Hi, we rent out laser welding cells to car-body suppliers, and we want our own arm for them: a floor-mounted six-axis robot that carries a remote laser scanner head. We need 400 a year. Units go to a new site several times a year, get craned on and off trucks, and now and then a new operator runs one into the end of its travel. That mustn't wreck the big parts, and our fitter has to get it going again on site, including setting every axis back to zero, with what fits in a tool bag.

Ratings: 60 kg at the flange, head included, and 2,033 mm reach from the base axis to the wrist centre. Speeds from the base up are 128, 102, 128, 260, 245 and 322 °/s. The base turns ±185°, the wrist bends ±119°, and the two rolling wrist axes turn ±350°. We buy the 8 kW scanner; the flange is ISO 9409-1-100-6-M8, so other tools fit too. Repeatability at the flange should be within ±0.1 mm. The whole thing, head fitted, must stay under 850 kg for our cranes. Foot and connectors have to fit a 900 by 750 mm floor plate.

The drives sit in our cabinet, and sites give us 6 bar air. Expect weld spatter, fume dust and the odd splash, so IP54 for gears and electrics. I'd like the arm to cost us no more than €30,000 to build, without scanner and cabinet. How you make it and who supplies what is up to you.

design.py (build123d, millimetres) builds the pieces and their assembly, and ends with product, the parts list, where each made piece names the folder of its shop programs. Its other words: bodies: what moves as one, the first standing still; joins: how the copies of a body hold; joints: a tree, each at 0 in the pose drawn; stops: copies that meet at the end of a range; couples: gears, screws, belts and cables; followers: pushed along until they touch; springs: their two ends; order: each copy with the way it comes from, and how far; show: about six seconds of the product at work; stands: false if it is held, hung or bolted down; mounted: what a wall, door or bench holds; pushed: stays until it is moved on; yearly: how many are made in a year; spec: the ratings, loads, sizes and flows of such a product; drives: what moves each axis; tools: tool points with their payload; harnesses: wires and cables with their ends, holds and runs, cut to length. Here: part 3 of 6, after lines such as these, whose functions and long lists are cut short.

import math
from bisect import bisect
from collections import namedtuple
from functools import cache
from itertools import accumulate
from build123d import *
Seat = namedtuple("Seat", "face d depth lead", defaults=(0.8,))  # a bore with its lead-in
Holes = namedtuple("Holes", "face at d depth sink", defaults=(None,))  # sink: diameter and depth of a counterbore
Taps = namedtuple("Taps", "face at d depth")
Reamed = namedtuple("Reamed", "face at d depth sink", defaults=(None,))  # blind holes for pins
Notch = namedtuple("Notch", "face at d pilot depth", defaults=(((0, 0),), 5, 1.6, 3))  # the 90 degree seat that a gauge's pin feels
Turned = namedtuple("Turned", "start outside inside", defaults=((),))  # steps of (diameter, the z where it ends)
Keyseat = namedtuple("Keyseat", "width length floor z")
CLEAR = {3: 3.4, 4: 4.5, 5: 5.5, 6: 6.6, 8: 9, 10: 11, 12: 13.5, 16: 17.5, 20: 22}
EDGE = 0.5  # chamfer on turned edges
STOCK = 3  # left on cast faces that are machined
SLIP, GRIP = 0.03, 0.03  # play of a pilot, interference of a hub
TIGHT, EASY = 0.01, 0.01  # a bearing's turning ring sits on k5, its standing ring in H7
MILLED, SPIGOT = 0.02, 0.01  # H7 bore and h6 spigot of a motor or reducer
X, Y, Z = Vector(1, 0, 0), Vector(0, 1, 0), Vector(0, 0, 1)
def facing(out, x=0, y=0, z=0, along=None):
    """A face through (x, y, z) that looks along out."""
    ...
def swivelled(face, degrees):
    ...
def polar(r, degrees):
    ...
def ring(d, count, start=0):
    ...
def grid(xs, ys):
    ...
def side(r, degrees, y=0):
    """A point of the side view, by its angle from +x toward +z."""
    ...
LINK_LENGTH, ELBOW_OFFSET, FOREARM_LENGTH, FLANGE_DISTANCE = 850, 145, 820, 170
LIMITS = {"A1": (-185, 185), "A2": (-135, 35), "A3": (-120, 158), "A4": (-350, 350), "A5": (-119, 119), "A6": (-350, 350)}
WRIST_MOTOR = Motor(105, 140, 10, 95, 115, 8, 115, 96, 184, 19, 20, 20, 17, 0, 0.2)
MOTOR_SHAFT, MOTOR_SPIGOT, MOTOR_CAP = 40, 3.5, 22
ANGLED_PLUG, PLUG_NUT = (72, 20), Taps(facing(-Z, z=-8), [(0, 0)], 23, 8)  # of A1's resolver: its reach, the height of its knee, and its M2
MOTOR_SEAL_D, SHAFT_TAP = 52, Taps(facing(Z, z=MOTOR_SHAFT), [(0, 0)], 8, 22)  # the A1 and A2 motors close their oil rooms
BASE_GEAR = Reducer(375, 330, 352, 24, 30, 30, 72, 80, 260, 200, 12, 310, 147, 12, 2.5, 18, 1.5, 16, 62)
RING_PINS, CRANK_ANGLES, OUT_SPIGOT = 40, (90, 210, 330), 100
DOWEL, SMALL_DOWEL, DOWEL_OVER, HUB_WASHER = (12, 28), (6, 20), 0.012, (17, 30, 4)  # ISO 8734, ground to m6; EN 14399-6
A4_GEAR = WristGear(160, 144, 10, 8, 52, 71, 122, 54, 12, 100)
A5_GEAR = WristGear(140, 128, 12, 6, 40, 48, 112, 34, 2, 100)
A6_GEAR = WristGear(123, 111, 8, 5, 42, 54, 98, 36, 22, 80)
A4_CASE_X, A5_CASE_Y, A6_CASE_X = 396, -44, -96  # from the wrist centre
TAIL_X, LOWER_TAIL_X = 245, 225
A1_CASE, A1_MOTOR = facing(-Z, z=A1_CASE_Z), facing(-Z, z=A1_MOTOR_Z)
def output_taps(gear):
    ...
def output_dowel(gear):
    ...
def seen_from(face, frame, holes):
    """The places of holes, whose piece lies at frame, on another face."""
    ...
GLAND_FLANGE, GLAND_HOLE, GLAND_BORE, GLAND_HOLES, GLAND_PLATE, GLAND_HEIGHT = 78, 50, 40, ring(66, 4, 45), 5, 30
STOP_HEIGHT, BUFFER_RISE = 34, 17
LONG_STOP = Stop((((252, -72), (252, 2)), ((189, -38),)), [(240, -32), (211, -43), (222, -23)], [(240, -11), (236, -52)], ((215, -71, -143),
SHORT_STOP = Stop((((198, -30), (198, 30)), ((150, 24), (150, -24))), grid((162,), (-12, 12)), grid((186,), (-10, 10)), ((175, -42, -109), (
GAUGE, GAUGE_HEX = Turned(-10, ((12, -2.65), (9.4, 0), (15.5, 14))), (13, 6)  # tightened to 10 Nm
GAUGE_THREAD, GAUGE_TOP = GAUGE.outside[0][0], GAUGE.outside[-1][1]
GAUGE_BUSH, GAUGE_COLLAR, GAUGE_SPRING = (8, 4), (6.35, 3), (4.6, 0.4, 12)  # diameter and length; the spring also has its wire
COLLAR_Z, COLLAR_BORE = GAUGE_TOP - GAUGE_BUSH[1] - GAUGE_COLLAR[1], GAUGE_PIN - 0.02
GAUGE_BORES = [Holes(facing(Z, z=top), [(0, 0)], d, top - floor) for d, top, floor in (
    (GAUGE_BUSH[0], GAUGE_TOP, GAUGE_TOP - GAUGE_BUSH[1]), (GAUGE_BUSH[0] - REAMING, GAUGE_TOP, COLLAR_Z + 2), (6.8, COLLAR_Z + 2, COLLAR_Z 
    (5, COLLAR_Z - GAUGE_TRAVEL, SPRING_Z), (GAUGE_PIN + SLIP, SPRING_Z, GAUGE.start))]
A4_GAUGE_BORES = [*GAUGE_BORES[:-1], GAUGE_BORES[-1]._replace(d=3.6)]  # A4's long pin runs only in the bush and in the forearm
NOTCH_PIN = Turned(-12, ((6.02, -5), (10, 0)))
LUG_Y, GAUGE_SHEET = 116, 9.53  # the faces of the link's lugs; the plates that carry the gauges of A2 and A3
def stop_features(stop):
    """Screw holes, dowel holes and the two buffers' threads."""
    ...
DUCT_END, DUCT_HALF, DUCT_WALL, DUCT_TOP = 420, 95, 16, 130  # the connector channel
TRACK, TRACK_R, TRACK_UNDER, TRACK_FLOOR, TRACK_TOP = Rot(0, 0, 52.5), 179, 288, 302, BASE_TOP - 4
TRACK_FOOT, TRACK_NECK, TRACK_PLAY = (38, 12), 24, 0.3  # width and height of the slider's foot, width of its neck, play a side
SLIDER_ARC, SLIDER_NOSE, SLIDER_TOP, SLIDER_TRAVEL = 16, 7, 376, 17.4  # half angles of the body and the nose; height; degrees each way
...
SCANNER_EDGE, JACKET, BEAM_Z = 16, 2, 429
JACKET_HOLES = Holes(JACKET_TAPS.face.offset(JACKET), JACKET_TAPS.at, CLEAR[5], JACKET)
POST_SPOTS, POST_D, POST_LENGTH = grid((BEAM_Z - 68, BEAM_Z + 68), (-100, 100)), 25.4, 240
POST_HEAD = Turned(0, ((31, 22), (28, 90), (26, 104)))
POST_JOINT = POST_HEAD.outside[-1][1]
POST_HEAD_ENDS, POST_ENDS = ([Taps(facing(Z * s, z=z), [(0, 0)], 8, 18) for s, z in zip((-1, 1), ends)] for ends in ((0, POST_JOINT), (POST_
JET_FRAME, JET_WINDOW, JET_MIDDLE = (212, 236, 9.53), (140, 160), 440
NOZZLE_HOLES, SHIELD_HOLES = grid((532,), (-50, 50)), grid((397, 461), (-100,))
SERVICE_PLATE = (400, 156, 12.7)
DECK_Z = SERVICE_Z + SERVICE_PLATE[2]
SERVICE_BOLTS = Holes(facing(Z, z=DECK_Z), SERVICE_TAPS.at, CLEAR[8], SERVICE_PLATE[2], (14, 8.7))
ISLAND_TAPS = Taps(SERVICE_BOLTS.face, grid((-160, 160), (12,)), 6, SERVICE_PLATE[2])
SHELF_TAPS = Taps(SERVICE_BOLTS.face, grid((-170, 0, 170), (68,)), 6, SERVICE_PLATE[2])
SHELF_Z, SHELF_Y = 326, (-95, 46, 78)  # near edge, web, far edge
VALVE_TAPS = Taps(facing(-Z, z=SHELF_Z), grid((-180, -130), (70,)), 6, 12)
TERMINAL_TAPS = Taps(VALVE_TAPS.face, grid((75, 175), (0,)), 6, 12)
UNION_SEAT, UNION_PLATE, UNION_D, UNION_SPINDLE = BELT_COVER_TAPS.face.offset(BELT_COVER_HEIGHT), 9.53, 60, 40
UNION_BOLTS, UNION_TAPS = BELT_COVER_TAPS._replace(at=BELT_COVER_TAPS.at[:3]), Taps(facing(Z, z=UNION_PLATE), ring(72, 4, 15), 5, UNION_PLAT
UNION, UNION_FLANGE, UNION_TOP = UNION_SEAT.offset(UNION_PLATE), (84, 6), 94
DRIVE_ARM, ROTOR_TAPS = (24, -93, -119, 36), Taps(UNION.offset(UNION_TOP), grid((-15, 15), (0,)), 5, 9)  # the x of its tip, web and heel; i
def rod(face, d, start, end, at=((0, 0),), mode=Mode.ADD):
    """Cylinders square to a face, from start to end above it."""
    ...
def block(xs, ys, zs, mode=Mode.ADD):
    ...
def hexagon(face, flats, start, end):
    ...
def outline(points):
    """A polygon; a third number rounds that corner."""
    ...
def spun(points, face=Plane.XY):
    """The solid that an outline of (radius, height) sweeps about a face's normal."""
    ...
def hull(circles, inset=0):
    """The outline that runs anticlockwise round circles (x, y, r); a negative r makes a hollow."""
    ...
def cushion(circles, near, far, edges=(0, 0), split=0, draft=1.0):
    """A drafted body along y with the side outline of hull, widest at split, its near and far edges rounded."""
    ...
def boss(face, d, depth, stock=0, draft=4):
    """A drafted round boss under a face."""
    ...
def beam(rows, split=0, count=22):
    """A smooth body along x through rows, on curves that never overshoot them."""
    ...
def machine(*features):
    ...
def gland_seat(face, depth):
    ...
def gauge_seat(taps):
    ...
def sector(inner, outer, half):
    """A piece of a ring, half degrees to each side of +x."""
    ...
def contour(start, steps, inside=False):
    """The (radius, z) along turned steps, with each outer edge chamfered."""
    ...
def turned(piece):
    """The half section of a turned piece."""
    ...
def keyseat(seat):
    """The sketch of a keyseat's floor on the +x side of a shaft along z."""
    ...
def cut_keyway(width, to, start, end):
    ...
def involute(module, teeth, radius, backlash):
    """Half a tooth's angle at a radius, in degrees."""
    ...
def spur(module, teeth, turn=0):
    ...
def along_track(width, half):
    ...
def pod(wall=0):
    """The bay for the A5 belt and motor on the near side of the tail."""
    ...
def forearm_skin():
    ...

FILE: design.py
@cache
def forearm_rooms():
    """The dry room for shafts, belts and cables, the oil room of A3, and the step under the tail."""
    rows = []
    for before, (x, low, high, near, far, *shape), after in zip(ARM_ROWS[:1] + ARM_ROWS, ARM_ROWS, ARM_ROWS[1:] + ARM_ROWS[-1:]):
        rows.append((x, low + ARM_WALL * math.hypot(1, (after[1] - before[1]) / (after[0] - before[0])), high - ARM_WALL, near + ARM_WALL, far - ARM_WALL, *shape))
    with BuildPart() as room:
        add(beam(rows))
        add(pod(ARM_WALL))
        add(spun(((0, -14), (157, -14, 6), (157, 60), (0, 60)), facing(Y)))
        rod(facing(Y), 184, -130, -60)
        add(spun(OIL_TUBE, facing(Y)), mode=Mode.SUBTRACT)
        for oil_way in A3_OIL_WAYS:
            rod(oil_way.face, 24, -oil_way.length, 0, mode=Mode.SUBTRACT)
        block((-500, NOSE_BACK), (-200, 200), (0, 300), Mode.SUBTRACT)
        block((TAIL_X - 16, 300), (-200, 200), (-200, 300), Mode.SUBTRACT)
        block((LOWER_TAIL_X - 16, 300), (-200, 200), (-200, LOWER_TAIL_TOP + ARM_WALL), Mode.SUBTRACT)
        block(WEB_X, (-62, 200), (ELBOW_OFFSET - 60, 300), Mode.SUBTRACT)
        rod(facing(X, z=ELBOW_OFFSET), WEB_BORE, WEB_X[0] - 1, WEB_X[1] + 1)
        rod(facing(X, z=ELBOW_OFFSET), NOSE_BORE, NOSE_X - 10, NOSE_BACK + 1)
        for seat in TAIL_PILOTS:
            rod(seat.face, seat.d - 2 * STOCK, -TAIL_PILOTS[0].depth, 20)
    with BuildPart() as step:
        block((LOWER_TAIL_X + STOCK, 280), (-100, 100), (-80, LOWER_TAIL_TOP))
        block((TAIL_X + STOCK - 0.5, 280), (-200, 100), (LOWER_TAIL_TOP, 260))
        length, inner, (low, high) = POD_LUG
        for edge, end_ in ((low, LOWER_TAIL_TOP), (high, 260)):
            flare = math.copysign(4, end_ - edge)
            extrude(facing(-Y, y=inner) * outline(((TAIL_X - length, end_), (TAIL_X - length, edge + flare, 3), (TAIL_X + STOCK, edge), (TAIL_X + STOCK, end_))), 23, dir=-Y)
    return [room.part, spun(OIL_ROOM, facing(Y)), step.part]


def make_forearm():
    with BuildPart() as forearm:
        add(forearm_skin())
        for room in forearm_rooms():
            add(room, mode=Mode.SUBTRACT)
        machine(A3_SKIRT, A3_PILOT, A3_TAPS, A3_STOP, A3_STOP_DOWELS, BELT_PORT, *gland_seat(ARM_GLAND, 40))
        machine(NOTCH_STEP, NOTCH_TAPS, *A3_OIL_WAYS, A3_WEEP)
        machine(A3_MOTOR_FACE, A3_MOTOR_PILOT, A3_SEAL_SEAT, A3_MOTOR_TAPS, *ARM_PORTS, ARM_CLIP, A4_GAUGE_PAD, A4_GAUGE_TAPS, A4_PIN_WAY, A4_PIN_GUIDE)
        machine(NOSE_FACE, NOSE_PILOT, NOSE_TAPS, NOSE_DOWEL)
        machine(TAIL_FACE, LOWER_TAIL_FACE, *TAIL_PILOTS, *TAIL_TAPS, WEB_SEAT)
        machine(TAIL_WAY, WEB_MOUTH, WEB_GROOVE, *SERVICE_PADS, SERVICE_TAPS)
    return forearm.part


@cache
def fork_skin():
    with BuildPart() as skin:
        add(cushion(FORK_OUTLINE, FORK_NEAR, FORK_FAR + STOCK, (22, 8)))
        rod(facing(X), NECK_D, NECK_X, SEAM_X + STOCK)
        block((NECK_X, 400), (FORK_FAR + STOCK, 100), (-100, 100), Mode.SUBTRACT)
        add(boss(GEAR_CAP_FACE.face, 88, 20, STOCK))
        x, radius, depth = FORK_WAIST
        rod(Plane.XY, 2 * radius, -100, 100, [(x, FORK_NEAR + depth - radius)], Mode.SUBTRACT)
    return skin.part

def fork_prints():
    return [boss(seat.face.offset(40), seat.d - 2 * STOCK - 3, 40 + seat.depth + more, draft=1) for seat, more in ((CROSS_SEATS[0], -2), (CROSS_SEATS[1], -2), (GEAR_CAP_SEAT, 2))]


@cache
def fork_rooms():
    """The gap between the cheeks, the dry hollow, and the gear room with the bridge for the middle bearing."""
    with BuildPart() as gap:
        extrude(facing(-Y, y=FORK_GAP[1]) * outline(THROAT), FORK_GAP[1] - FORK_GAP[0], dir=-Y)
        rod(CHEEK_FACE.face, A5_GEAR.hub, -5, 2, mode=Mode.SUBTRACT)
        for s in (1, -1):
            nose = facing(side(1, 180 + s * (LIMITS["A5"][1] + 2)), along=Y)
            extrude(nose.offset(84) * outline(((20, -69), (FORK_GAP[1], -54), (FORK_FAR + 8, -24), (FORK_FAR + 8, 24), (FORK_GAP[1], 54), (20, 69))), 44, dir=nose.z_dir)
    with BuildPart() as room:
        add(spun(NECK_ROOM, facing(X)))
        block((0, SEAM_X), (36, 100), (-100, 100), Mode.SUBTRACT)
        add(cushion(FORK_ROOM, FORK_NEAR + 14, 40, (14, 6)))
        for start, end, r in ((A6_CROSS_X + BEARING_NEAR - 5, A6_CROSS_X + 61, 33), (A5_CROSS_X + BEARING_NEAR - 5, SEAM_X, 47)):
            with BuildSketch(Plane.YZ.offset(start)):
                SlotCenterPoint((30, 0), (0, 0), 2 * r)
            extrude(amount=end - start, mode=Mode.SUBTRACT)
        block((0, SEAM_X), FORK_PARTITION, (-100, 100), Mode.SUBTRACT)
        add(fork_prints())
    return [gap.part, *room.solids().sort_by(Axis.Y)]


def make_wrist_fork():
    with BuildPart() as fork:
        add(fork_skin())
        for room in fork_rooms():
            add(room, mode=Mode.SUBTRACT)
        machine(FORK_BACK, FORK_WAY, FORK_MOUTH, FORK_BORE, FORK_GROOVE, FORK_TAPS)
        machine(FORK_SIDE, *CROSS_SEATS, *CROSS_TAPS, BELT_COVER_TAPS, TENSIONER_TAPS, A5_GAUGE)
        machine(CHEEK_FACE, CAP_RECESS, CAP_PILOT, CHEEK_BOLTS, GEAR_CAP_FACE, GEAR_CAP_SEAT)
        machine(*A5_BUFFERS, *FORK_OIL_WAYS)
    return fork.part


@cache
def swing_skin():
    with BuildPart() as skin:
        add(spun(BARREL, facing(Y)))
        add(spun(SWING_NOSE, facing(-X)))
        with BuildSketch(DRIVE_PAD.face.offset(-20)):
            RectangleRounded(DRIVE_PAD.length - 3, DRIVE_PAD.width - 6, 5)
        extrude(amount=20 + STOCK, taper=2)
    return skin.part


def swing_room():
    bore, floor = A5_SEAT.d / 2 - STOCK, A5_CASE_Y - STOCK
    with BuildPart() as room:
        add(spun(((0, -130), (bore - 1.5, -130), (bore, floor, 3), (SWING_ROOM / 2, floor), (SWING_ROOM / 2, BARREL[-1][1]), (SWING_ROOM / 2 - 1, 100), (0, 100)), facing(Y)))
        rod(facing(-X), A6_WAY.d - 2 * STOCK, 0, 60)
        for seat in (A6_CARTRIDGE_SEAT, A6_WELL, A6_SEAT):
            rod(seat.face, seat.d - 2 * STOCK, STOCK - seat.depth, 10)
    return room.part


def make_swing_housing():
    with BuildPart() as swing:
        add(swing_skin())
        add(swing_room(), mode=Mode.SUBTRACT)
        machine(*SWING_FACES, TRUNNION_SEAT, TRUNNION_SEAL_SEAT, TRUNNION_RELIEF, A5_NOTCH, DRIVE_PAD, DRIVE_TAPS)
        machine(A5_SEAT, A5_RELIEF, A5_GROOVE, A5_TAPS, gauge_seat(A6_GAUGE), A6_GAUGE, *SWING_OIL_WAYS)
        machine(A6_SEAT, A6_RELIEF, A6_WELL, A6_CARTRIDGE_SEAT, A6_WAY, A6_TAPS, A6_CARTRIDGE_TAPS)
    return swing.part


@cache
def belt_cover_casting():
    """The skin and the hollow, here and for the box and its lid."""
    with BuildPart() as skin:
        extrude(Plane.XY.offset(-STOCK) * Face(hull(BELT_COVER_OUTLINE)), BELT_COVER_HEIGHT + STOCK, taper=2)
        fillet(skin.faces().sort_by(Axis.Z)[-1].edges(), 10)
    with BuildPart() as room:
        extrude(Plane.XY.offset(-STOCK) * Face(hull(BELT_COVER_OUTLINE, BELT_COVER_WALL)), BELT_COVER_HEIGHT + STOCK - BELT_COVER_WALL, taper=2)
        fillet(room.faces().sort_by(Axis.Z)[-1].edges(), 5)
        add([boss(facing(-Z, x, y, -STOCK), 16, BELT_COVER_HEIGHT, draft=1.5) for x, y in BELT_COVER_BOLTS.at], mode=Mode.SUBTRACT)
    return skin.part, room.part


def make_belt_cover():
    skin, room = belt_cover_casting()
    with BuildPart() as cover:
        add(skin)
        add(room, mode=Mode.SUBTRACT)
        machine(BELT_COVER_RIM, BELT_COVER_BOLTS)
    return cover.part


@cache
def box_casting():
    length, width, height = BOX_SIZE
    with BuildPart() as skin:
        with BuildSketch(Plane.XY.offset(STOCK)):
            RectangleRounded(length, width, BOX_CORNER)
        extrude(amount=-height - STOCK, taper=1)
        fillet(skin.faces().sort_by(Axis.Z)[0].edges(), 6)
    with BuildPart() as room:
        with BuildSketch(Plane.XY.offset(STOCK)):
            with Locations((0, -4)):
                RectangleRounded(length - 2 * BOX_WALL, width - 2 * BOX_WALL - 8, BOX_CORNER - BOX_WALL)
        extrude(amount=BOX_WALL - height - STOCK, taper=1.5)
        fillet(room.faces().sort_by(Axis.Z)[0].edges(), 3)
        add([boss(facing(Z, x, y, STOCK), 20, height, draft=1) for x, y in LID_TAPS.at], mode=Mode.SUBTRACT)
        add([boss(facing(Z, *(BOARD_AT + Vector(*p))), 7.5, 12, draft=8) for p in BOARD_HOLES], mode=Mode.SUBTRACT)
    return skin.part, room.part


def make_converter_box():
    skin, room = box_casting()
    with BuildPart() as box:
        add(skin)
        add(room, mode=Mode.SUBTRACT)
        machine(BOX_RIM, LID_TAPS, BOARD_TAPS, BOX_BACK, BOX_TAPS, BOX_PORT, BOX_SEAL, BRACKET_TAPS)
    return box.part


@cache
def lid_casting():
    length, width, rim = BOX_SIZE[0], BOX_SIZE[1] - 4, Plane((0, -2, -STOCK))
    with BuildPart() as skin:
        with BuildSketch(rim):
            RectangleRounded(length, width, BOX_CORNER)
        extrude(amount=LID_HEIGHT + STOCK, taper=2)
        fillet(skin.faces().sort_by(Axis.Z)[-1].edges(), 4)
    with BuildPart() as room:
        with BuildSketch(rim):
            RectangleRounded(length - 2 * BOX_WALL, width - 2 * BOX_WALL, BOX_CORNER - BOX_WALL)
        extrude(amount=LID_HEIGHT + STOCK - BOX_WALL, taper=2)
        fillet(room.faces().sort_by(Axis.Z)[-1].edges(), 3)
        add([boss(facing(-Z, x, y, -STOCK), 20, LID_HEIGHT, draft=2) for x, y in LID_TAPS.at], mode=Mode.SUBTRACT)
    return skin.part, room.part


def make_box_lid():
    skin, room = lid_casting()
    with BuildPart() as lid:
        add(skin)
        add(room, mode=Mode.SUBTRACT)
        machine(LID_RIM, LID_BOLTS)
    return lid.part


# ================================================================ turned and milled pieces
def make_a4_housing():
    with BuildPart() as housing:
        revolve(turned(A4_HOUSING))
        machine(A4_HOUSING_BOLTS, A4_HOUSING_TAPS, A4_HOUSING_DOWEL)
    return housing.part


def make_tool_flange():
    with BuildPart() as flange:
        revolve(turned(FLANGE))
        machine(FLANGE_BOLTS, FLANGE_TAPS, FLANGE_PIN, A6_DOWELS)
    return flange.part


def make_bearing_cartridge():
    with BuildPart() as cartridge:
        revolve(turned(CARTRIDGE))
        floor, z, width = O_RING_GROOVE
        add(sleeve(floor, CARTRIDGE_D, z, z + width), mode=Mode.SUBTRACT)
        machine(CARTRIDGE_GROOVE, CARTRIDGE_BOLTS)
    return cartridge.part


def make_bearing_spacer():
    with BuildPart() as spacer:
        revolve(turned(SPACER))
    return spacer.part


def make_hub_cap():
    """Centres the A5 reducer in the near cheek; its screws lie between three ribs."""
    with BuildPart() as cap:
        revolve(turned(HUB_CAP))
        with BuildSketch(HUB_CAP_BOLTS.face):
            with PolarLocations(0, len(HUB_CAP_SECTORS), HUB_CAP_SECTORS[0]):
                add(Face(hull(HUB_CAP_BAY)))
        extrude(amount=HUB_CAP_POCKET, mode=Mode.SUBTRACT)
        machine(HUB_CAP_BOLTS, HUB_CAP_INNER_BOLTS, HUB_CAP_PULLER)
    return cap.part


def make_gear_cap():
    with BuildPart() as cap:
        revolve(turned(GEAR_CAP))
    return cap.part


def gauge_cartridge(bores):
    with BuildPart() as gauge:
        revolve(turned(GAUGE))
        with BuildSketch(Plane.XY.offset(GAUGE_TOP)):
            Circle(GAUGE_HEX[0])
            RegularPolygon(GAUGE_HEX[0] / 2, 6, major_radius=False, mode=Mode.SUBTRACT)
        extrude(amount=-GAUGE_HEX[1], mode=Mode.SUBTRACT)
        for bore in bores:
            machine(bore)
    return gauge.part


def make_gauge_cartridge():
    return gauge_cartridge(GAUGE_BORES)


def make_a4_gauge_cartridge():
    return gauge_cartridge(A4_GAUGE_BORES)


def make_gauge_collar():
    return sleeve(COLLAR_BORE, GAUGE_COLLAR[0], COLLAR_Z, COLLAR_Z + GAUGE_COLLAR[1])


def make_gauge_spring():
    d, wire, length = GAUGE_SPRING
    return sleeve(d - 2 * wire, d, 0, length)


def make_notch_pin():
    with BuildPart() as part:
        revolve(turned(NOTCH_PIN))
        machine(Notch(Plane.XY))
    return part.part


def notch_post_outline(stock=0):
    (length, foot), (root, tip) = NOTCH_POST_FOOT, NOTCH_POST_BLADE
    half = [(length / 2, -stock), (length / 2, foot), (root / 2, foot, 3), (tip / 2, NOTCH_POST_TOP.face.origin.Z + stock)]
    return outline(half + [(-x, *rest) for x, *rest in half[::-1]])


def make_notch_post():
    with BuildPart() as post:
        extrude(Plane.XZ * notch_post_outline(), NOTCH_POST_SHEET / 2, both=True)
        machine(NOTCH_POST_BOLTS, NOTCH_POST_PINS, NOTCH_POST_TOP)
    return post.part


def make_a4_notch_ring():
    with BuildPart() as part:
        revolve(turned(A4_NOTCH_RING))
        machine(A4_RING_BOLTS, A4_NOTCH)
    return part.part


def make_a6_notch_ring():
    with BuildPart() as part:
        revolve(turned(A6_NOTCH_RING))
        machine(A6_RING_BOLTS, A6_NOTCH)
    return part.part


def make_gauge_block():
    with BuildPart() as gauge:
        with BuildSketch():
            RectangleRounded(*GAUGE_BLOCK[:2], 6)
        extrude(amount=GAUGE_BLOCK[2])
        machine(GAUGE_BLOCK_BOLTS, GAUGE_BLOCK_TAP)
    return gauge.part


def stop_outline(stop):
    ends = [[tuple(taps.face.from_local_coords((0, s * (b.width / 2 + 1))))[:2] for s in (1, -1)] for taps, b in zip(stop_features(stop)[2:], stop.buffers)]
    return outline([p for end, corners in zip(ends, stop.corners) for p in (*end, *corners)])


def stop_block(stop):
    with BuildPart() as part:
        extrude(stop_outline(stop), STOP_HEIGHT, dir=Z)
        machine(*stop_features(stop))
    return part.part


def make_stop_block():
    return stop_block(SHORT_STOP)


def make_long_stop_block():
    return stop_block(LONG_STOP)


def make_trailing_stop():
    with BuildPart() as slider:
        for width, half, top in ((TRACK_FOOT[0], SLIDER_ARC, TRACK_FLOOR + TRACK_FOOT[1]), (TRACK_NECK, SLIDER_ARC, TRACK_TOP), (TRACK_NECK, SLIDER_NOSE, SLIDER_TOP)):
            extrude(along_track(width, half), top - TRACK_FLOOR, dir=Z)
    return slider.part


def make_stop_dog():
    with BuildPart() as dog:
        extrude(sector(*DOG_RADII, DOG_ARC), DOG_FOOT, dir=Z)
        extrude(sector(*DOG_RADII, DOG_TOOTH), DOG_HEIGHT, dir=Z)
        machine(DOG_BOLTS, DOG_DOWELS)
    return dog.part


def bevel_flank(height):
    """Half the width of a mitre gear's gap at its heel, at a height above the pitch cone."""
    teeth = BEVEL_TEETH * math.sqrt(2)
    r = BEVEL_MODULE * teeth / 2 + height
    return r * math.radians(180 / teeth - involute(BEVEL_MODULE, teeth, r, BEVEL_BACKLASH))


def on_cone(distance, height):
    """Radius and z of a point at a distance from the apex, with a height at the heel."""
    rise = height * distance / BEVEL_CONE
    return (distance + rise) / math.sqrt(2), (distance - rise) / math.sqrt(2)


def bevel_blank(end):
    """The outside of a pinion shaft, from the toe of the teeth to the end of the shank."""
    toe, heel = on_cone(BEVEL_CONE - BEVEL_FACE, BEVEL_TIP), on_cone(BEVEL_CONE, BEVEL_TIP)
    return [toe, heel, (heel[0], heel[1] + EDGE), (15, sum(heel) + EDGE - 15), *contour(0, ((30, BEARING_NEAR), (BEVEL_SHANK, end)))[2:]]


def cut_bevel_teeth():
    heel = facing(side(1, 45), *side(BEVEL_CONE, 45), side(1, -45))
    left, right = ([(h, s * bevel_flank(h)) for h in (-BEVEL_ROOT, 0, BEVEL_TIP + 0.3)] for s in (1, -1))
    gap = heel * Wire([Edge.make_three_point_arc(*left), Edge.make_line(left[2], right[2]), Edge.make_three_point_arc(*right[::-1]), Edge.make_line(right[0], left[0])])
    with PolarLocations(0, BEVEL_TEETH):
        add(Solid.make_loft([gap.transform_geometry(Matrix([[f, 0, 0, 0], [0, f, 0, 0], [0, 0, f, 0]])) for f in (0.5, 1.25)], ruled=True), mode=Mode.SUBTRACT)


def make_bevel_shaft():
    with BuildPart() as shaft:
        revolve(Plane.XZ * outline(bevel_blank(BEVEL_END) + contour(bevel_blank(BEVEL_END)[0][1], BEVEL_BORES, True)[::-1]))
        cut_bevel_teeth()
        extrude(keyseat(BEVEL_KEYSEAT), KEY[1], mode=Mode.SUBTRACT)
    return shaft.part


def make_centre_bevel():
    with BuildPart() as bevel:
        revolve(Plane.XZ * outline(bevel_blank(CENTRE_BEVEL_END) + contour(bevel_blank(CENTRE_BEVEL_END)[0][1], ((CENTRE_BORE, CENTRE_BEVEL_END),), True)[::-1]))
        cut_bevel_teeth()
        cut_keyway(A5_KEYSEAT.width, STUB_KEYWAY, 0, CENTRE_BEVEL_END)
    return bevel.part


def pulley_section(teeth):
    """The section of toothed bar: round-bottomed grooves whose flanks flare and run into the tips along a radius."""
    tip, floor = tip_d(teeth) / 2, Vector(tip_d(teeth) / 2 - GROOVE_DEPTH + GROOVE_R, 0)
    along, out = Vector(*polar(1, GROOVE_FLARE)), Vector(*polar(1, GROOVE_FLARE + 90))
    foot = floor + out * (GROOVE_R + TIP_R)
    centre = foot + along * (math.sqrt((tip - TIP_R) ** 2 - foot.dot(out) ** 2) - foot.dot(along))
    left = [floor + out * GROOVE_R, *(centre + way_.normalized() * TIP_R for way_ in (-out, centre.normalized() - out, centre))]
    right = [Vector(p.X, -p.Y) for p in left]
    pitch = [Edge.make_three_point_arc(*right[:0:-1]), Edge.make_line(right[1], right[0]), Edge.make_three_point_arc(right[0], floor - X * GROOVE_R, left[0]), Edge.make_line(*left[:2]),
             Edge.make_three_point_arc(*left[1:]), Edge.make_three_point_arc(left[3], polar(tip, 180 / teeth), right[3].rotate(Axis.Z, 360 / teeth))]
    return Face(Wire([edge.rotate(Axis.Z, 360 * k / teeth) for k in range(teeth) for edge in pitch]))


def teeth_at(pulley):
    """Which step of a pulley has the teeth."""
    return pulley.blank.outside.index(max(pulley.blank.outside))


def turned_round_teeth(pulley):
    """What the lathe leaves of the toothed bar."""
    return pulley.blank._replace(outside=tuple((d + 2 * (k == teeth_at(pulley)), z) for k, (d, z) in enumerate(pulley.blank.outside)))


def toothed(pulley):
    start, end = pulley.blank.start, pulley.blank.outside[-1][1]
    with BuildPart() as wheel:
        extrude(Pos(Z=start) * pulley_section(pulley.teeth), end - start, dir=Z)
        revolve(turned(turned_round_teeth(pulley)), mode=Mode.INTERSECT)
        for taps in pulley.taps:
            machine(taps)
        cut_keyway(pulley.key_width, pulley.key_to, start, end)
    return wheel.part


def make_large_pulley_rim():
    return sleeve(LARGE_RIM[0] - 2 * GRIP, LARGE_RIM[1], -RIM_WIDTH, 0)


def make_small_pulley_rim():
    return sleeve(SMALL_RIM[0] - 2 * GRIP, SMALL_RIM[1], -RIM_WIDTH, 0)


def make_motor_pulley():
    return toothed(MOTOR_PULLEY)


def make_a4_pulley():
    return toothed(A4_PULLEY)


def make_a5_pulley():
    floor, z, width = HUB_GROOVE
    with BuildPart() as wheel:
        add(toothed(A5_PULLEY))
        add(sleeve(floor, floor + 4, z, z + width), mode=Mode.SUBTRACT)
    return wheel.part


def make_tail_carrier():
    """Shut in between the tail's shoulder and the A6 motor's spigot."""
    with BuildPart() as carrier:
        revolve(turned(TAIL_CARRIER))
        machine(TAIL_GROOVE, TAIL_CARRIER_PULLERS)
    return carrier.part


def make_cross_pulley():
    return toothed(CROSS_PULLEY)


def make_long_pulley():
    return toothed(LONG_PULLEY)


def make_input_pulley():
    return toothed(INPUT_PULLEY)


def make_pulley_flange():
    with BuildPart() as flange:
        with BuildSketch():
            Circle(PULLEY_FLANGE[0] / 2)
            punched([(0, 0)], PULLEY_FLANGE[1])
            punched(FLANGE_SPOTS, CLEAR[3])
        extrude(amount=PULLEY_FLANGE[2])
    return flange.part

def make_cartridge_shim():
    with BuildPart() as shim:
        with BuildSketch():
            Circle(CARTRIDGE.outside[-1][0] / 2)
            punched([(0, 0)], CARTRIDGE_D + 1)
            punched(CARTRIDGE_BOLTS.at, CARTRIDGE_BOLTS.d)
        extrude(amount=SHIM)
    return shim.part


def make_pinion_shim():
    return sleeve(*PINION_SHIM, 0, SHIM)


def make_tensioner_spacer():
    with BuildPart() as spacer:
        revolve(turned(TENSIONER_SPACER))
    return spacer.part


def make_outer_shaft():
    d, wall, start, end = OUTER_TUBE
    with BuildPart() as tube:
        with BuildSketch(Plane.XY.offset(start)):
            Circle(d / 2)
            Circle(d / 2 - wall, mode=Mode.SUBTRACT)
        extrude(amount=end - start)
        for seat in OUTER_KEYSEATS:
            extrude(keyseat(seat), KEY[1], mode=Mode.SUBTRACT)
    return tube.part


def make_middle_shaft():
    d, wall, start, end = MIDDLE_TUBE
    with BuildPart() as tube:
        with BuildSketch(Plane.XY.offset(start)):
            Circle(d / 2)
            Circle(d / 2 - wall, mode=Mode.SUBTRACT)
        extrude(amount=end - start)
        machine(MIDDLE_SOCKET)
        machine(MIDDLE_MOUTH)
        for seat in (MIDDLE_KEYSEAT, MIDDLE_SLOT):
            extrude(keyseat(seat), d / 2, mode=Mode.SUBTRACT)
    return tube.part


def make_centre_shaft():
    with BuildPart() as shaft:
        with BuildSketch(Plane.XY.offset(CENTRE_SHAFT[0])):
            RegularPolygon(HEX / 2, 6, major_radius=False)
        extrude(amount=CENTRE_SHAFT[1] - CENTRE_SHAFT[0])
    return shaft.part


def sealed_shaft(tip, cone, end):
    """The (radius, z) along a shaft, from the thin end that goes through a seal to the chamfer that goes into a hub."""
    s, thin, r = math.copysign(1, end - tip), SHAFT_END / 2, NEEDLE[0] / 2
    return [(thin - EDGE, tip), (thin, tip + s * SEAL_CONE), (thin, cone), (r, cone + s * SEAL_CONE), (r, end - s * EDGE), (r - EDGE, end)]


def stub_outline():
    return sealed_shaft(STUB_SHAFT[1], SHAFT_SOCKET.start, STUB_SHAFT[0])[::-1]


def a5_shaft_outline():
    start, end, _, length = A5_SHAFT
    return sealed_shaft(start, start + length + 1, end)


def make_stub_shaft():
    with BuildPart() as shaft:
        revolve(Plane.XZ * outline([(0, STUB_SHAFT[0]), *stub_outline(), (0, STUB_SHAFT[1])]))
        for seat in STUB_KEYSEATS:
            extrude(keyseat(seat), KEY[1], mode=Mode.SUBTRACT)
    return shaft.part


def socket_bore():
    """It ends in a funnel that finds the centre shaft."""
    (d, step), (_, end) = SHAFT_SOCKET.inside
    return [*contour(SHAFT_SOCKET.start, SHAFT_SOCKET.inside, True)[:3], (HEX_PILOT / 2, step + (d - HEX_PILOT) / 2), (HEX_PILOT / 2, end - PLUG_LEAD), (HEX_PILOT / 2 + PLUG_LEAD, end)]


def make_shaft_socket():
    start, end = SHAFT_SOCKET.start, SHAFT_SOCKET.outside[-1][1]
    with BuildPart() as socket:
        revolve(Plane.XZ * outline(contour(start, SHAFT_SOCKET.outside) + socket_bore()[::-1]))
        with BuildSketch(Plane.XY.offset(start)):
            RegularPolygon(HEX_SOCKET / 2, 6, major_radius=False)
        extrude(amount=end - start, mode=Mode.SUBTRACT)
        cut_keyway(A5_KEYSEAT.width, STUB_KEYWAY, start, end)
        machine(SOCKET_TAP)
    return socket.part


def make_a5_input_shaft():
    start, end, flat, length = A5_SHAFT
    with BuildPart() as shaft:
        revolve(Plane.XZ * outline([(0, start), *a5_shaft_outline(), (0, end)]))
        machine(A5_SHAFT_TAP)
        block((flat, NEEDLE[0]), (-NEEDLE[0], NEEDLE[0]), (start, start + length), Mode.SUBTRACT)
        extrude(keyseat(A5_KEYSEAT), KEY[1], mode=Mode.SUBTRACT)
    return shaft.part


def make_coupling():
    with BuildPart() as coupling:
        revolve(turned(COUPLING))
        with BuildSketch():
            RegularPolygon((HEX - GRIP) / 2, 6, major_radius=False)
        extrude(amount=COUPLING.outside[-1][1], mode=Mode.SUBTRACT)
        extrude(keyseat(COUPLING_SLOT), 10, mode=Mode.SUBTRACT)
        machine(COUPLING_TAP)
    return coupling.part


def make_steady_bush():
    """Keeps the centre shaft from whirling in the middle one."""
    with BuildPart() as bush:
        revolve(turned(STEADY))
        with BuildSketch():
            RegularPolygon((HEX - 2 * GRIP) / 2, 6, major_radius=False)
        extrude(amount=STEADY.outside[-1][1], mode=Mode.SUBTRACT)
    return bush.part


def make_head_adapter():
    with BuildPart() as adapter:
        revolve(turned(ADAPTER))
        with BuildSketch():
            RegularPolygon(ADAPTER_FLATS / 2, 8, major_radius=False, rotation=22.5)
        extrude(amount=BACK_PLATE_Z, mode=Mode.INTERSECT)
        machine(ADAPTER_BOLTS, ADAPTER_PIN)
    return adapter.part


def make_back_plate():
    with BuildPart() as plate:
        with BuildSketch(Plane((BACK_PLATE_RISE, 0, BACK_PLATE_Z))):
            Rectangle(*BACK_PLATE[:2])
        extrude(amount=BACK_PLATE[2])
        machine(BACK_PLATE_BOLTS, BACK_PLATE_PIN, MAST_TAPS, *SIDE_TAPS, *BACK_DOWELS)
    return plate.part


def make_post_head():
    with BuildPart() as head:
        revolve(turned(POST_HEAD))
        machine(*POST_HEAD_ENDS)
    return head.part


def make_post():
    with BuildPart() as post:
        rod(Plane.XY, POST_D, POST_JOINT, POST_LENGTH)
        machine(*POST_ENDS)
    return post.part


def make_service_plate():
    with BuildPart() as plate:
        with BuildSketch(Plane.XY.offset(SERVICE_Z)):
            Rectangle(*SERVICE_PLATE[:2])
        extrude(amount=SERVICE_PLATE[2])
        machine(SERVICE_BOLTS, ISLAND_TAPS, SHELF_TAPS)
    return plate.part


# ================================================================ sheet pieces
def punched(spots, d):
    with Locations(*spots):
        Circle(d / 2, mode=Mode.SUBTRACT)


def make_link_cover():
    """Half a disc: two close round the cable set, and come off without it."""
    with BuildPart() as cover:
        with BuildSketch():
            Circle(COVER_D / 2)
            punched([(0, 0)], GLAND_HOLE)
            punched(COVER_TAPS[0].at, CLEAR[6])
            split(bisect_by=Plane.YZ.offset(COVER_SEAM / 2))
        extrude(amount=COVER_SHEET)
        machine(COVER_GLAND_TAPS)
    return cover.part


def make_conduit_stay():
    with BuildPart() as stay:
        with BuildSketch():
            add(Face(hull([(*STAY_GLAND, 44), *[(*p, 14) for p in STAY_TAPS.at]])))
            punched([STAY_GLAND], GLAND_HOLE)
            punched(STAY_TAPS.at, CLEAR[8])
        extrude(amount=PLATE)
        machine(STAY_GLAND_TAPS)
    return stay.part


def make_notch_plate():
    """Carries the gauge of A3; its notch is the mark to which the link is first jogged."""
    with BuildPart() as plate:
        with BuildSketch():
            Polygon(*NOTCH_PLATE[::-1], align=None)
            punched(NOTCH_TAPS.at, CLEAR[5])
        extrude(amount=GAUGE_SHEET)
        machine(A3_GAUGE)
    return plate.part


def make_gauge_plate():
    """Carries the gauge of A2."""
    with BuildPart() as plate:
        with BuildSketch():
            add(Face(hull([(A2_GAUGE_R, 0, 11), *((*p, 6.5) for p in A2_GAUGE_TAPS.at[::-1])])))
            punched(A2_GAUGE_TAPS.at, CLEAR[5])
        extrude(amount=GAUGE_SHEET)
        machine(A2_GAUGE)
    return plate.part


def make_side_plate():
    with BuildPart() as plate:
        with BuildSketch():
            RectangleRounded(*SIDE_PLATE, 3)
            punched(SIDE_HOLES, CLEAR[6])
        extrude(amount=PLATE)
        machine(SENSOR_TAPS, SIDE_DOWELS, SIDE_SLOTS)
    return plate.part


def make_cable_mast():
    with BuildPart() as mast:
        with BuildSketch():
            Polygon(*MAST, align=None)
            punched(MAST_TAPS.at, CLEAR[8])
            with Locations(GUIDE_TAPS.face.origin - Z * MAST_PLATE):
                RectangleRounded(*GUIDE_WINDOW, 4, mode=Mode.SUBTRACT)
            with Locations(*grid(HOSE_PORTS, (10,))):
                SlotOverall(*HOSE_SLOT, rotation=90, mode=Mode.SUBTRACT)
        extrude(amount=MAST_PLATE)
        machine(GUIDE_TAPS)
    return mast.part


def make_union_plate():
    """Carries the rotary union, under three of the belt cover's screws"""
    with BuildPart() as plate:
        with BuildSketch():
            add(Face(hull([circle for p in UNION_BOLTS.at for circle in ((*p, 11), (0, 0, UNION_FLANGE[0] / 2 + 4))])))
            punched(UNION_BOLTS.at, CLEAR[5])
        extrude(amount=UNION_PLATE)
        machine(UNION_TAPS)
    return plate.part


def make_jet_frame():
    with BuildPart() as frame:
        with BuildSketch():
            with Locations((JET_MIDDLE, 0)):
                RectangleRounded(*JET_FRAME[:2], 10)
            with Locations((BEAM_Z, 0)):
                RectangleRounded(*JET_WINDOW, 20, mode=Mode.SUBTRACT)
            punched(POST_SPOTS, CLEAR[8])
            punched(NOZZLE_HOLES + SHIELD_HOLES, CLEAR[8])
        extrude(amount=JET_FRAME[2])
    return frame.part


def make_converter_board():
    with BuildPart() as board:
        with BuildSketch():
            Rectangle(*BOARD_SIZE[:2])
            punched(BOARD_HOLES, 3.2)
        extrude(amount=BOARD_SIZE[2])
    return board.part


def folded(points, sheet, radius):
    """The section of a bent sheet whose middle runs through points."""
    with BuildSketch(mode=Mode.PRIVATE) as sketch:
        with BuildLine():
            FilletPolyline(*points, radius=radius + sheet / 2)
        trace(line_width=sheet)
    return sketch.sketch


def make_connector_panel():
    half = DUCT_HALF + DUCT_WALL + 2
    middle = (PANEL_X - PANEL_SHEET / 2, DUCT_TOP + PANEL_SHEET / 2)
    with BuildPart() as panel:
        extrude(Plane.XZ * folded([(PANEL_FRONT, middle[1]), middle, (middle[0], PANEL_LOW)], PANEL_SHEET, PANEL_SHEET), half, both=True)
        with BuildSketch(MOTOR_INLET.face):
            Rectangle(*INLET_WINDOW)
        extrude(amount=-PANEL_SHEET, mode=Mode.SUBTRACT)
        machine(Holes(DUCT_TAPS.face.offset(PANEL_SHEET), DUCT_TAPS.at, CLEAR[6], PANEL_SHEET), Holes(DATA_INLET.face, [(0, 0)], 20, PANEL_SHEET), DATA_INLET, AIR_INLET, DRAIN_OUTLET)
        machine(Holes(MOTOR_INLET.face, MOTOR_INLET.at, CLEAR[4], PANEL_SHEET))
    return panel.part


def make_box_bracket():
    """Fends the conduit off the box's corner."""
    length, start, end, height = BRACKET
    middle = DRUM_SHEET / 2
    with BuildPart() as bracket:
        extrude(Plane.YZ * folded([(start, middle), (end - middle, middle), (end - middle, height)], DRUM_SHEET, DRUM_SHEET), length / 2, both=True)
        rod(Plane.XY, CLEAR[3], 0, DRUM_SHEET, BRACKET_TAPS.at, Mode.SUBTRACT)
    return bracket.part


def make_service_shelf():
    near, web, far = SHELF_Y
    low, high = DECK_Z + PANEL_SHEET / 2, SHELF_Z - PANEL_SHEET / 2
    with BuildPart() as shelf:
        extrude(Plane.YZ * folded([(near, high), (web, high), (web, low), (far, low)], PANEL_SHEET, PANEL_SHEET), SERVICE_PLATE[0] / 2, both=True)
        machine(Holes(SHELF_TAPS.face.offset(PANEL_SHEET), SHELF_TAPS.at, CLEAR[6], PANEL_SHEET))
        machine(Holes(VALVE_TAPS.face.offset(PANEL_SHEET), VALVE_TAPS.at + TERMINAL_TAPS.at, CLEAR[6], PANEL_SHEET))
    return shelf.part


def make_drive_arm():
    """Turns the union's rotor with the swing housing"""
    tip, web, heel, width = DRIVE_ARM
    high, low = (taps.face.origin.Y + PANEL_SHEET / 2 for taps in (ROTOR_TAPS, DRIVE_TAPS))
    with BuildPart() as arm:
        extrude(folded([(tip, high), (web, high), (web, low), (heel, low)], PANEL_SHEET, PANEL_SHEET), width / 2, both=True)
        machine(*(Holes(taps.face.offset(PANEL_SHEET), taps.at, CLEAR[taps.d], PANEL_SHEET) for taps in (ROTOR_TAPS, DRIVE_TAPS)))
    return arm.part


def drum_shell(span, screws_):
    """Rolled to the base's rim from one angle to another, with a lip at each end."""
    r, bend = DRUM_R + DRUM_SHEET / 2, DRUM_BEND + DRUM_SHEET / 2
    with BuildPart() as drum:
        with BuildSketch(Plane.XY.offset(DRUM_LOW)):
            with BuildLine():
                CenterArc((0, 0), r, span[0] + DRUM_OPENING, span[1] - span[0] - 2 * DRUM_OPENING)
                for seam, s in zip(span, (1, -1)):
                    PolarLine(polar(r, seam + s * DRUM_OPENING), DRUM_LAND, seam + s * (DRUM_OPENING - 90))
                    knee = CenterArc(Vector(DRUM_KNEE.X, s * DRUM_KNEE.Y).rotate(Axis.Z, seam), bend, seam - 90 * s, s * (DRUM_OPENING - 90))
                    PolarLine(knee @ 0, DRUM_R + DRUM_LIP - DRUM_KNEE.X, seam)
            trace(line_width=DRUM_SHEET)
        extrude(amount=DRUM_HIGH - DRUM_LOW)
        machine(*[Holes(taps.face.offset(3), taps.at, CLEAR[6], 6) for taps in screws_], *DRUM_SEAMS)
    return drum.part


def make_cable_drum():
    return drum_shell(DRUM_SPAN, [*DRUM_TAPS, DRUM_TAG])


def make_drum_door():
    return drum_shell(DOOR_SPAN, DOOR_TAPS)


def liner(span, screws_, *windows):
    with BuildPart() as sheet:
        with BuildSketch(swivelled(Plane.XY.offset(DRUM_LOW), sum(span) / 2)):
            add(sector(DRUM_R - LINER, DRUM_R, (span[1] - span[0]) / 2 - LINER_END))
        extrude(amount=LINER_TOP - DRUM_LOW)
        machine(*(Holes(taps.face, taps.at, LINER_HOLE, LINER + 1) for taps in screws_), *windows)
    return sheet.part


def make_drum_liner():
    return liner(DRUM_SPAN, DRUM_TAPS, LINER_WINDOW)


def make_door_liner():
    return liner(DOOR_SPAN, DOOR_TAPS)


def scanner_body(grow=0, below=0, behind=0):
    low, high, half, back, front = SCANNER
    with BuildPart() as body:
        block((low - below, high + grow), (-half - grow, half + grow), (back - behind, front + grow))
        edges = body.edges().filter_by_position(Axis.X, low - below + 1, high + grow).filter_by_position(Axis.Z, back - behind + 1, front + grow)
        fillet(edges, SCANNER_EDGE + grow)
    return body.part


def make_head_jacket():
    with BuildPart() as jacket:
        add(scanner_body(JACKET))
        add(scanner_body(), mode=Mode.SUBTRACT)
        machine(JACKET_HOLES)
    return jacket.part


# ================================================================ servo motors
def octagon(across, corner):
    with BuildSketch(mode=Mode.PRIVATE) as sketch:
        Rectangle(across, across)
        chamfer(sketch.vertices(), corner)
    return sketch.sketch


def sleeve(bore, d, start, end):
    with BuildPart() as part:
        with BuildSketch(Plane.XY.offset(start)):
            Circle(d / 2)
            Circle(bore / 2, mode=Mode.SUBTRACT)
        extrude(amount=end - start)
    return part.part


def motor_stack(m):
    """Bore of the frame, a bearing's diameter and width, and the z at which rear shield, brake, stator and front shield begin."""
    shield = MOTOR_CAP - m.length
    return round(min(m.body, m.square) * 0.88), 2 * m.journal + 2, m.flange + 2, shield, shield + m.flange + 2, shield + round(m.body * 0.36), -m.flange - 2


def socket_spots(m):
    """Where the power and the resolver socket stand."""
    return [Vector(m.body / 2 - 5, s * m.spread, MOTOR_CAP - m.length + z) for s, z in ((-1, m.body * 0.26), (1, m.body * 0.11))]


def motor_frame(m):
    bore, bearing, _, shield, brake, stator, front = motor_stack(m)
    with BuildPart() as frame:
        with BuildSketch():
            Rectangle(m.square, m.square)
            Circle(m.corner / 2, mode=Mode.INTERSECT)
            punched(ring(m.circle, 4, 45), CLEAR[m.bolt])
        extrude(amount=-m.flange)
        rod(Plane.XY, m.pilot - SPIGOT, 0, MOTOR_SPIGOT)
        if m.seal:
            add(sleeve(MOTOR_SEAL_D, MOTOR_SEAL_D + 12, MOTOR_SPIGOT, MOTOR_SPIGOT + m.seal))
        extrude(Plane.XY.offset(-m.flange) * octagon(m.body, m.body * m.relief), stator + 8 + m.flange)
        extrude(Plane.XY.offset(shield) * octagon(m.body - 10, m.body * 0.24), stator + 8 - shield)
        extrude(Plane.XY.offset(-m.length + 3) * scale(octagon(m.cap, m.cap * 0.2), ((m.body - 18) / m.cap, 1, 1), mode=Mode.PRIVATE), MOTOR_CAP - 3)
        chamfer(frame.faces().sort_by(Axis.Z)[0].edges(), m.cap / 20)
        add(boss(facing(-Z, z=-m.length), m.shaft - 4, 3, draft=35))
        for z in (stator + 18, front - m.bolt - 10):  # the seams between the stator and its shields
            extrude(Plane.XY.offset(z) * (octagon(m.body + 2, m.body * m.relief) - octagon(m.body - 2, m.body * m.relief)), 1.5, mode=Mode.SUBTRACT)
        if m.body > m.square:  # flutes let the screws and their key past the wider body
            with BuildSketch(Plane.XY.offset(-m.flange)):
                with PolarLocations(m.circle / 2 + 10, 4, 45):
                    SlotOverall(36, 16)
            extrude(amount=-m.length, mode=Mode.SUBTRACT)
        if m.cap < m.body - 40:  # the heads of the tie screws show beside the cap
            ties = grid((-m.body / 4, m.body / 4), (-m.cap / 2 - 12, m.cap / 2 + 12))
            rod(Plane.XY, 13, shield - 6, shield, ties)
            with BuildSketch(Plane.XY.offset(shield - 6)):
                with Locations(*ties):
                    RegularPolygon(3, 6, major_radius=False)
            extrude(amount=4, mode=Mode.SUBTRACT)
        rod(Plane.XY, bore - 8, brake, stator, mode=Mode.SUBTRACT)
        rod(Plane.XY, bore, stator, front, mode=Mode.SUBTRACT)
        rod(Plane.XY, bearing, 6 - m.length, 0, mode=Mode.SUBTRACT)
        rod(Plane.XY, m.journal + 0.2, 0, MOTOR_SPIGOT, mode=Mode.SUBTRACT)
    return frame.part


def motor_stator(m):
    bore, *_, stator, front = motor_stack(m)
    head = m.flange + 2
    with BuildPart() as part:
        revolve(turned(Turned(stator + 1, ((bore - 10, stator + head), (bore, front - head), (bore - 10, front - 2)), ((bore * 0.62, front - 2),))))
    return part.part


def motor_rotor(m):
    bore, *_, stator, front = motor_stack(m)
    head, key = m.flange + 2, round(m.shaft / 3.2)
    with BuildPart() as rotor:
        revolve(turned(Turned(8 - m.length, ((m.journal, stator + head), (bore * 0.62 - 1.6, front - head), (m.journal, 4 + m.seal), (m.shaft, MOTOR_SHAFT)))))
        extrude(keyseat(Keyseat(key, 22, 0, 25)), m.shaft / 2 + 2.5)
        if m is not WRIST_MOTOR:
            machine(SHAFT_TAP)
    return rotor.part


def motor_bearing(m):
    _, d, width, *_ = motor_stack(m)
    return sleeve(m.journal + 0.06, d, 0, width)


def motor_brake(m):
    bore, _, _, _, start, end, _ = motor_stack(m)
    with BuildPart() as brake:
        revolve(turned(Turned(start, ((bore - 8, end - 10), (bore - 26, end - 7), (bore - 12, end - 2)), ((m.journal + 1, end - 2),))))
    return brake.part


def motor_resolver(m):
    _, d, _, shield, *_ = motor_stack(m)
    return sleeve(m.journal + 0.6, d, 8 - m.length, shield - 1)


def motor_socket(m):
    """An angled socket that swivels on the frame: it stands on z = 0, and its mouth looks along +x."""
    with BuildPart() as socket:
        rod(Plane.XY, m.socket, 0, 1.5 * m.socket)
        fillet(socket.edges().sort_by(Axis.Z)[-1], m.socket / 4)
        rod(facing(X, z=m.socket * 0.95), m.socket - 3, 0, m.socket)
    return socket.part


def make_angled_plug():
    """It stands on a socket's mouth, and its cable leaves along +x."""
    reach, height = ANGLED_PLUG
    with BuildPart() as plug:
        revolve(turned(Turned(-PLUG_NUT.depth, ((27, 8), (23, height + 12)), ((PLUG_NUT.d, 0), (0, height + 12)))))
        add(spun(((0, 0), (11, 0), (11, 22), (13, 22), (13, 30), (11.5, 30), (11.5, reach - 8), (8, reach), (0, reach)), facing(X, z=height)))
        hexagon(facing(X, z=height), 24, reach - 24, reach - 12)
    return plug.part


# ================================================================ reducers
def gear_stack(g):
    """Width of a main bearing, the z of each disc and of the front bearing, the cranks' radius, the z of the planets."""
    first = g.disc + 7 - g.back
    return g.disc + 2, (first, first + g.disc + 2), first + 2 * g.disc + 5, g.module * (g.sun + g.planet) / 2, -g.back - 15


def gear_ratio(g):
    return 1 + RING_PINS * g.planet / g.sun


def gear_case(g):
    _, discs, front, *_ = gear_stack(g)
    with BuildPart() as case:
        revolve(turned(Turned(-g.back, ((g.pilot - SPIGOT, 0), (g.d, g.flange), (g.pilot, g.nose)), ((g.race, discs[0] - 3), (2 * g.pins, front), (g.race, g.nose)))))
        rod(Plane.XY, g.pin, discs[0] - 3, front, ring(2 * g.pins, RING_PINS))
        add(sleeve(g.pilot - 5.04, g.pilot, -12, -8), mode=Mode.SUBTRACT)
        rod(Plane.XY, CLEAR[10], 0, g.flange, ring(g.circle, g.bolts), Mode.SUBTRACT)
        if g is BASE_GEAR:
            rod(Plane.XY, DOWEL[0], g.flange - DOWEL[1] / 2, g.flange, seen_from(A1_CASE, DOG_AT, DOG_DOWELS), Mode.SUBTRACT)
    return case.part


def o_ring(bore, cord, z=0):
    with BuildPart() as part:
        with Locations((0, 0, z)):
            Torus((bore + cord) / 2, cord / 2)
    return part.part


def gear_o_ring(g):
    return o_ring(g.pilot - 5, 3, -10)  # the bore squeezes it by 0.5


def gear_bearing(g):
    """An angular-contact ring with its balls."""
    width, mean = gear_stack(g)[0], (g.hub + g.race) / 2
    with BuildPart() as bearing:
        add([sleeve(g.hub + 0.06, mean - width / 2, 0, width), sleeve(mean + width / 2, g.race, 0, width)])
        with Locations((0, 0, width / 2)), PolarLocations(mean / 2, 24):
            Sphere(width * 0.4, rotation=(0, 0, 90))
    return bearing.part


def lip_seal(bore, d, width):
    with BuildPart() as seal:
        r, lip = d / 2, bore / 2
        revolve(Plane.XZ * outline(((r, 0), (r, width), (lip + 1.5, width), (lip - 0.3, 2), (lip + 1.5, 0.5), (lip + 3.5, 1.5), (lip + 3.5, width - 2), (r - 2, width - 2), (r - 2, 0))))
    return seal.part


def slim_seal(bore, d, width):
    with BuildPart() as seal:
        r, lip = d / 2, bore / 2
        revolve(Plane.XZ * outline(((r, 0), (r, width), (lip + 0.5, width), (lip - 0.15, 0.6), (lip + 0.5, 0.2), ((r + lip) / 2, width / 2), (r - 0.8, 0))))
    return seal.part


def gear_post(g, grow=0):
    crank = gear_stack(g)[3]
    return Face(hull([(0, -crank * 0.8, 8 + grow), (-crank * 0.4, -crank * 1.4, 10 + grow), (crank * 0.4, -crank * 1.4, 10 + grow)]))


def gear_carrier(g):
    _, discs, front, crank, _ = gear_stack(g)
    with BuildPart() as carrier:
        rod(Plane.XY, g.hub, -g.back, discs[0] - 2)
        revolve(turned(Turned(front - 1, ((g.hub, g.out), (OUT_SPIGOT - SLIP, g.out + 8)))))
        with BuildSketch(Plane.XY.offset(discs[0] - 2)):
            with PolarLocations(0, len(CRANK_ANGLES)):
                add(gear_post(g))
        extrude(amount=front - discs[0] + 1)
        rod(Plane.XY, g.disc * 1.6 + 0.06, -g.back, front + 6, [polar(crank, a) for a in CRANK_ANGLES], Mode.SUBTRACT)
        rod(Plane.XY, 36, -g.back, discs[0], mode=Mode.SUBTRACT)
        machine(*carrier_taps(g), output_dowel(g))
    return carrier.part


def carrier_taps(g):
    return [output_taps(g), Taps(facing(Z, z=g.out + 8), [(0, 0)], 10, g.out + 9 - gear_stack(g)[2])]


def gear_crank(g):
    """A crankshaft with its planet gear and the two eccentrics in their roller cages."""
    _, discs, front, _, planet = gear_stack(g)
    with BuildPart() as crank:
        extrude(Plane.XY.offset(planet) * spur(g.module, g.planet, -90), 12)
        rod(Plane.XY, g.disc * 1.6, planet, front + 5.8)
        rod(Plane.XY, g.disc * 2, discs[0] - 1.9, front - 1.1)
        for z, s in zip(discs, (1, -1)):
            rod(Plane.XY, g.disc * 2.5, z, z + g.disc, [(s * g.throw, 0)])
    return crank.part

def gear_disc(g):
    def lobe(t):
        lean = math.atan2(math.sin((1 - RING_PINS) * t), g.pins / (g.throw * RING_PINS) - math.cos((1 - RING_PINS) * t))
        return Vector(*polar(g.pins, math.degrees(t))) - Vector(*polar(g.throw, math.degrees(RING_PINS * t))) - Vector(*polar(g.pin / 2 + 0.25, math.degrees(t + lean)))

    flank = Edge.make_spline([lobe(2 * math.pi * k / 14 / (RING_PINS - 1)) for k in range(-7, 8)])
    with BuildPart() as disc:
        with BuildSketch():
            add(Face(Wire([flank.rotate(Axis.Z, 360 * k / (RING_PINS - 1)) for k in range(RING_PINS - 1)])))
            punched([polar(gear_stack(g)[3], a) for a in CRANK_ANGLES], g.disc * 2.5 + 0.1)
            punched([(0, 0)], 36)
            with PolarLocations(0, len(CRANK_ANGLES)):
                add(gear_post(g, g.throw + 1), mode=Mode.SUBTRACT)
        extrude(amount=g.disc / 2, both=True)
    return disc.part


def gear_spacer(g):
    """The ring between the two discs."""
    z = gear_stack(g)[1][1]
    return sleeve(2 * g.pins - 32, 2 * g.pins - g.pin - 1, z - 1.8, z - 0.2)


def pinion_end(g):
    return gear_stack(g)[4] + 13.5


def gear_pinion(g, m, reach):
    """The input gear, keyed and screwed to the motor's shaft; the motor's flange lies reach behind the case's face."""
    planet, key = gear_stack(g)[4], round(m.shaft / 3.2)
    with BuildPart() as pinion:
        revolve(turned(Turned(4 + m.seal - reach, ((SEAL[0], MOTOR_SHAFT + 4 - reach),))))
        rod(Plane.XY, g.module * (g.sun + 2), MOTOR_SHAFT - reach, planet - 0.5)
        extrude(Plane.XY.offset(planet - 0.5) * spur(g.module, g.sun, 90 + 180 / g.sun), pinion_end(g) - planet + 0.5)
        rod(Plane.XY, m.shaft + EASY, -reach, MOTOR_SHAFT + 0.5 - reach, mode=Mode.SUBTRACT)
        rod(Plane.XY, CLEAR[SHAFT_TAP.d], -reach, pinion_end(g), mode=Mode.SUBTRACT)
        cut_keyway(key, m.shaft / 2 + 2.8, -reach, MOTOR_SHAFT - reach)
    return pinion.part


WRIST_CASE_TAPS = {A4_GEAR: A4_HOUSING_TAPS, A5_GEAR: A5_TAPS, A6_GEAR: A6_TAPS}
A4_THROUGH = Holes(facing(-Z, z=-2), FORK_TAPS.at, CLEAR[8], A4_GEAR.out + 2)
A4_RING_BOLTS = Holes(A4_THROUGH.face.offset(4), FORK_TAPS.at, CLEAR[8], 4)
A5_OUTPUT = Taps(facing(Z, z=A5_GEAR.out), HUB_CAP_BOLTS.at + HUB_CAP_INNER_BOLTS.at, 8, 16)
A6_OUTPUT = Taps(facing(Z, z=A6_GEAR.out), FLANGE_BOLTS.at, 6, 16)
A6_OUTPUT_DOWELS = Reamed(A6_OUTPUT.face, [(y, x) for x, y in A6_DOWELS.at], SMALL_DOWEL[0], SMALL_DOWEL[1] / 2)


def wrist_case(g):
    with BuildPart() as case:
        revolve(turned(Turned(0, ((g.d - SLIP, g.case),), ((g.hub + 7, 10), (g.hub + 0.6, g.case - 10), (g.hub + 7, g.case)))))
        add(spun(((g.d / 2 - 1, 0), (g.d / 2, 0), (g.d / 2, 3))), mode=Mode.SUBTRACT)
        rod(Plane.XY, CLEAR[g.bolt], 0, g.case, WRIST_CASE_TAPS[g].at, Mode.SUBTRACT)
    return case.part


def wrist_rollers(g):
    """One of the two sealed roller rings that carry the output."""
    return sleeve(g.hub + 0.06, g.hub + 7, 0, 10)


def wrist_output(g):
    with BuildPart() as output:
        revolve(turned(Turned(-2, ((g.hub, g.out),), ((g.sleeve + 0.1, 25.9), (g.sleeve + 5, 32.1), (g.sleeve + 0.1, g.out - 6), (36, g.out)))))
        if g is not A5_GEAR:
            d, length = (FORK_MOUTH.d, SEAM_X - A5_CROSS_X - BEARING_END - SHIM - SUPPORT_RING[2]) if g is A4_GEAR else (FLANGE.inside[0][0], 4)
            add(sleeve(36, d - SLIP, g.out, g.out + length))
        machine(*{A4_GEAR: [A4_THROUGH], A5_GEAR: [A5_OUTPUT], A6_GEAR: [A6_OUTPUT, A6_OUTPUT_DOWELS, A6_RING_TAPS]}[g])
    return output.part


def wrist_input(g, bore, key_to=0):
    """Its shaft slides in on a key, or on A5 on a flat."""
    end, floor = g.out - 6.2, A5_CASE_Y - A5_SHAFT[0]
    inside = ((bore + PLUG_PLAY, 35), (min(bore, 36) - 2, end)) if key_to else ((bore + PLUG_PLAY, floor), (CLEAR[A5_SHAFT_TAP.d], floor + A5_WEB), (11, end))
    with BuildPart() as shaft:
        revolve(turned(Turned(-g.tail, ((g.sleeve, 26), (g.sleeve + 4, 32), (g.sleeve, end)), inside)))
        if key_to:
            cut_keyway(KEY[0], key_to, -g.tail, 24)
        else:
            block((A5_SHAFT[2] + PLUG_PLAY, bore), (-bore / 2, bore / 2), (PLUG_LEAD - g.tail, floor))
        machine(Seat(facing(-Z, z=-g.tail), bore + PLUG_PLAY, 3, PLUG_LEAD))
    return shaft.part
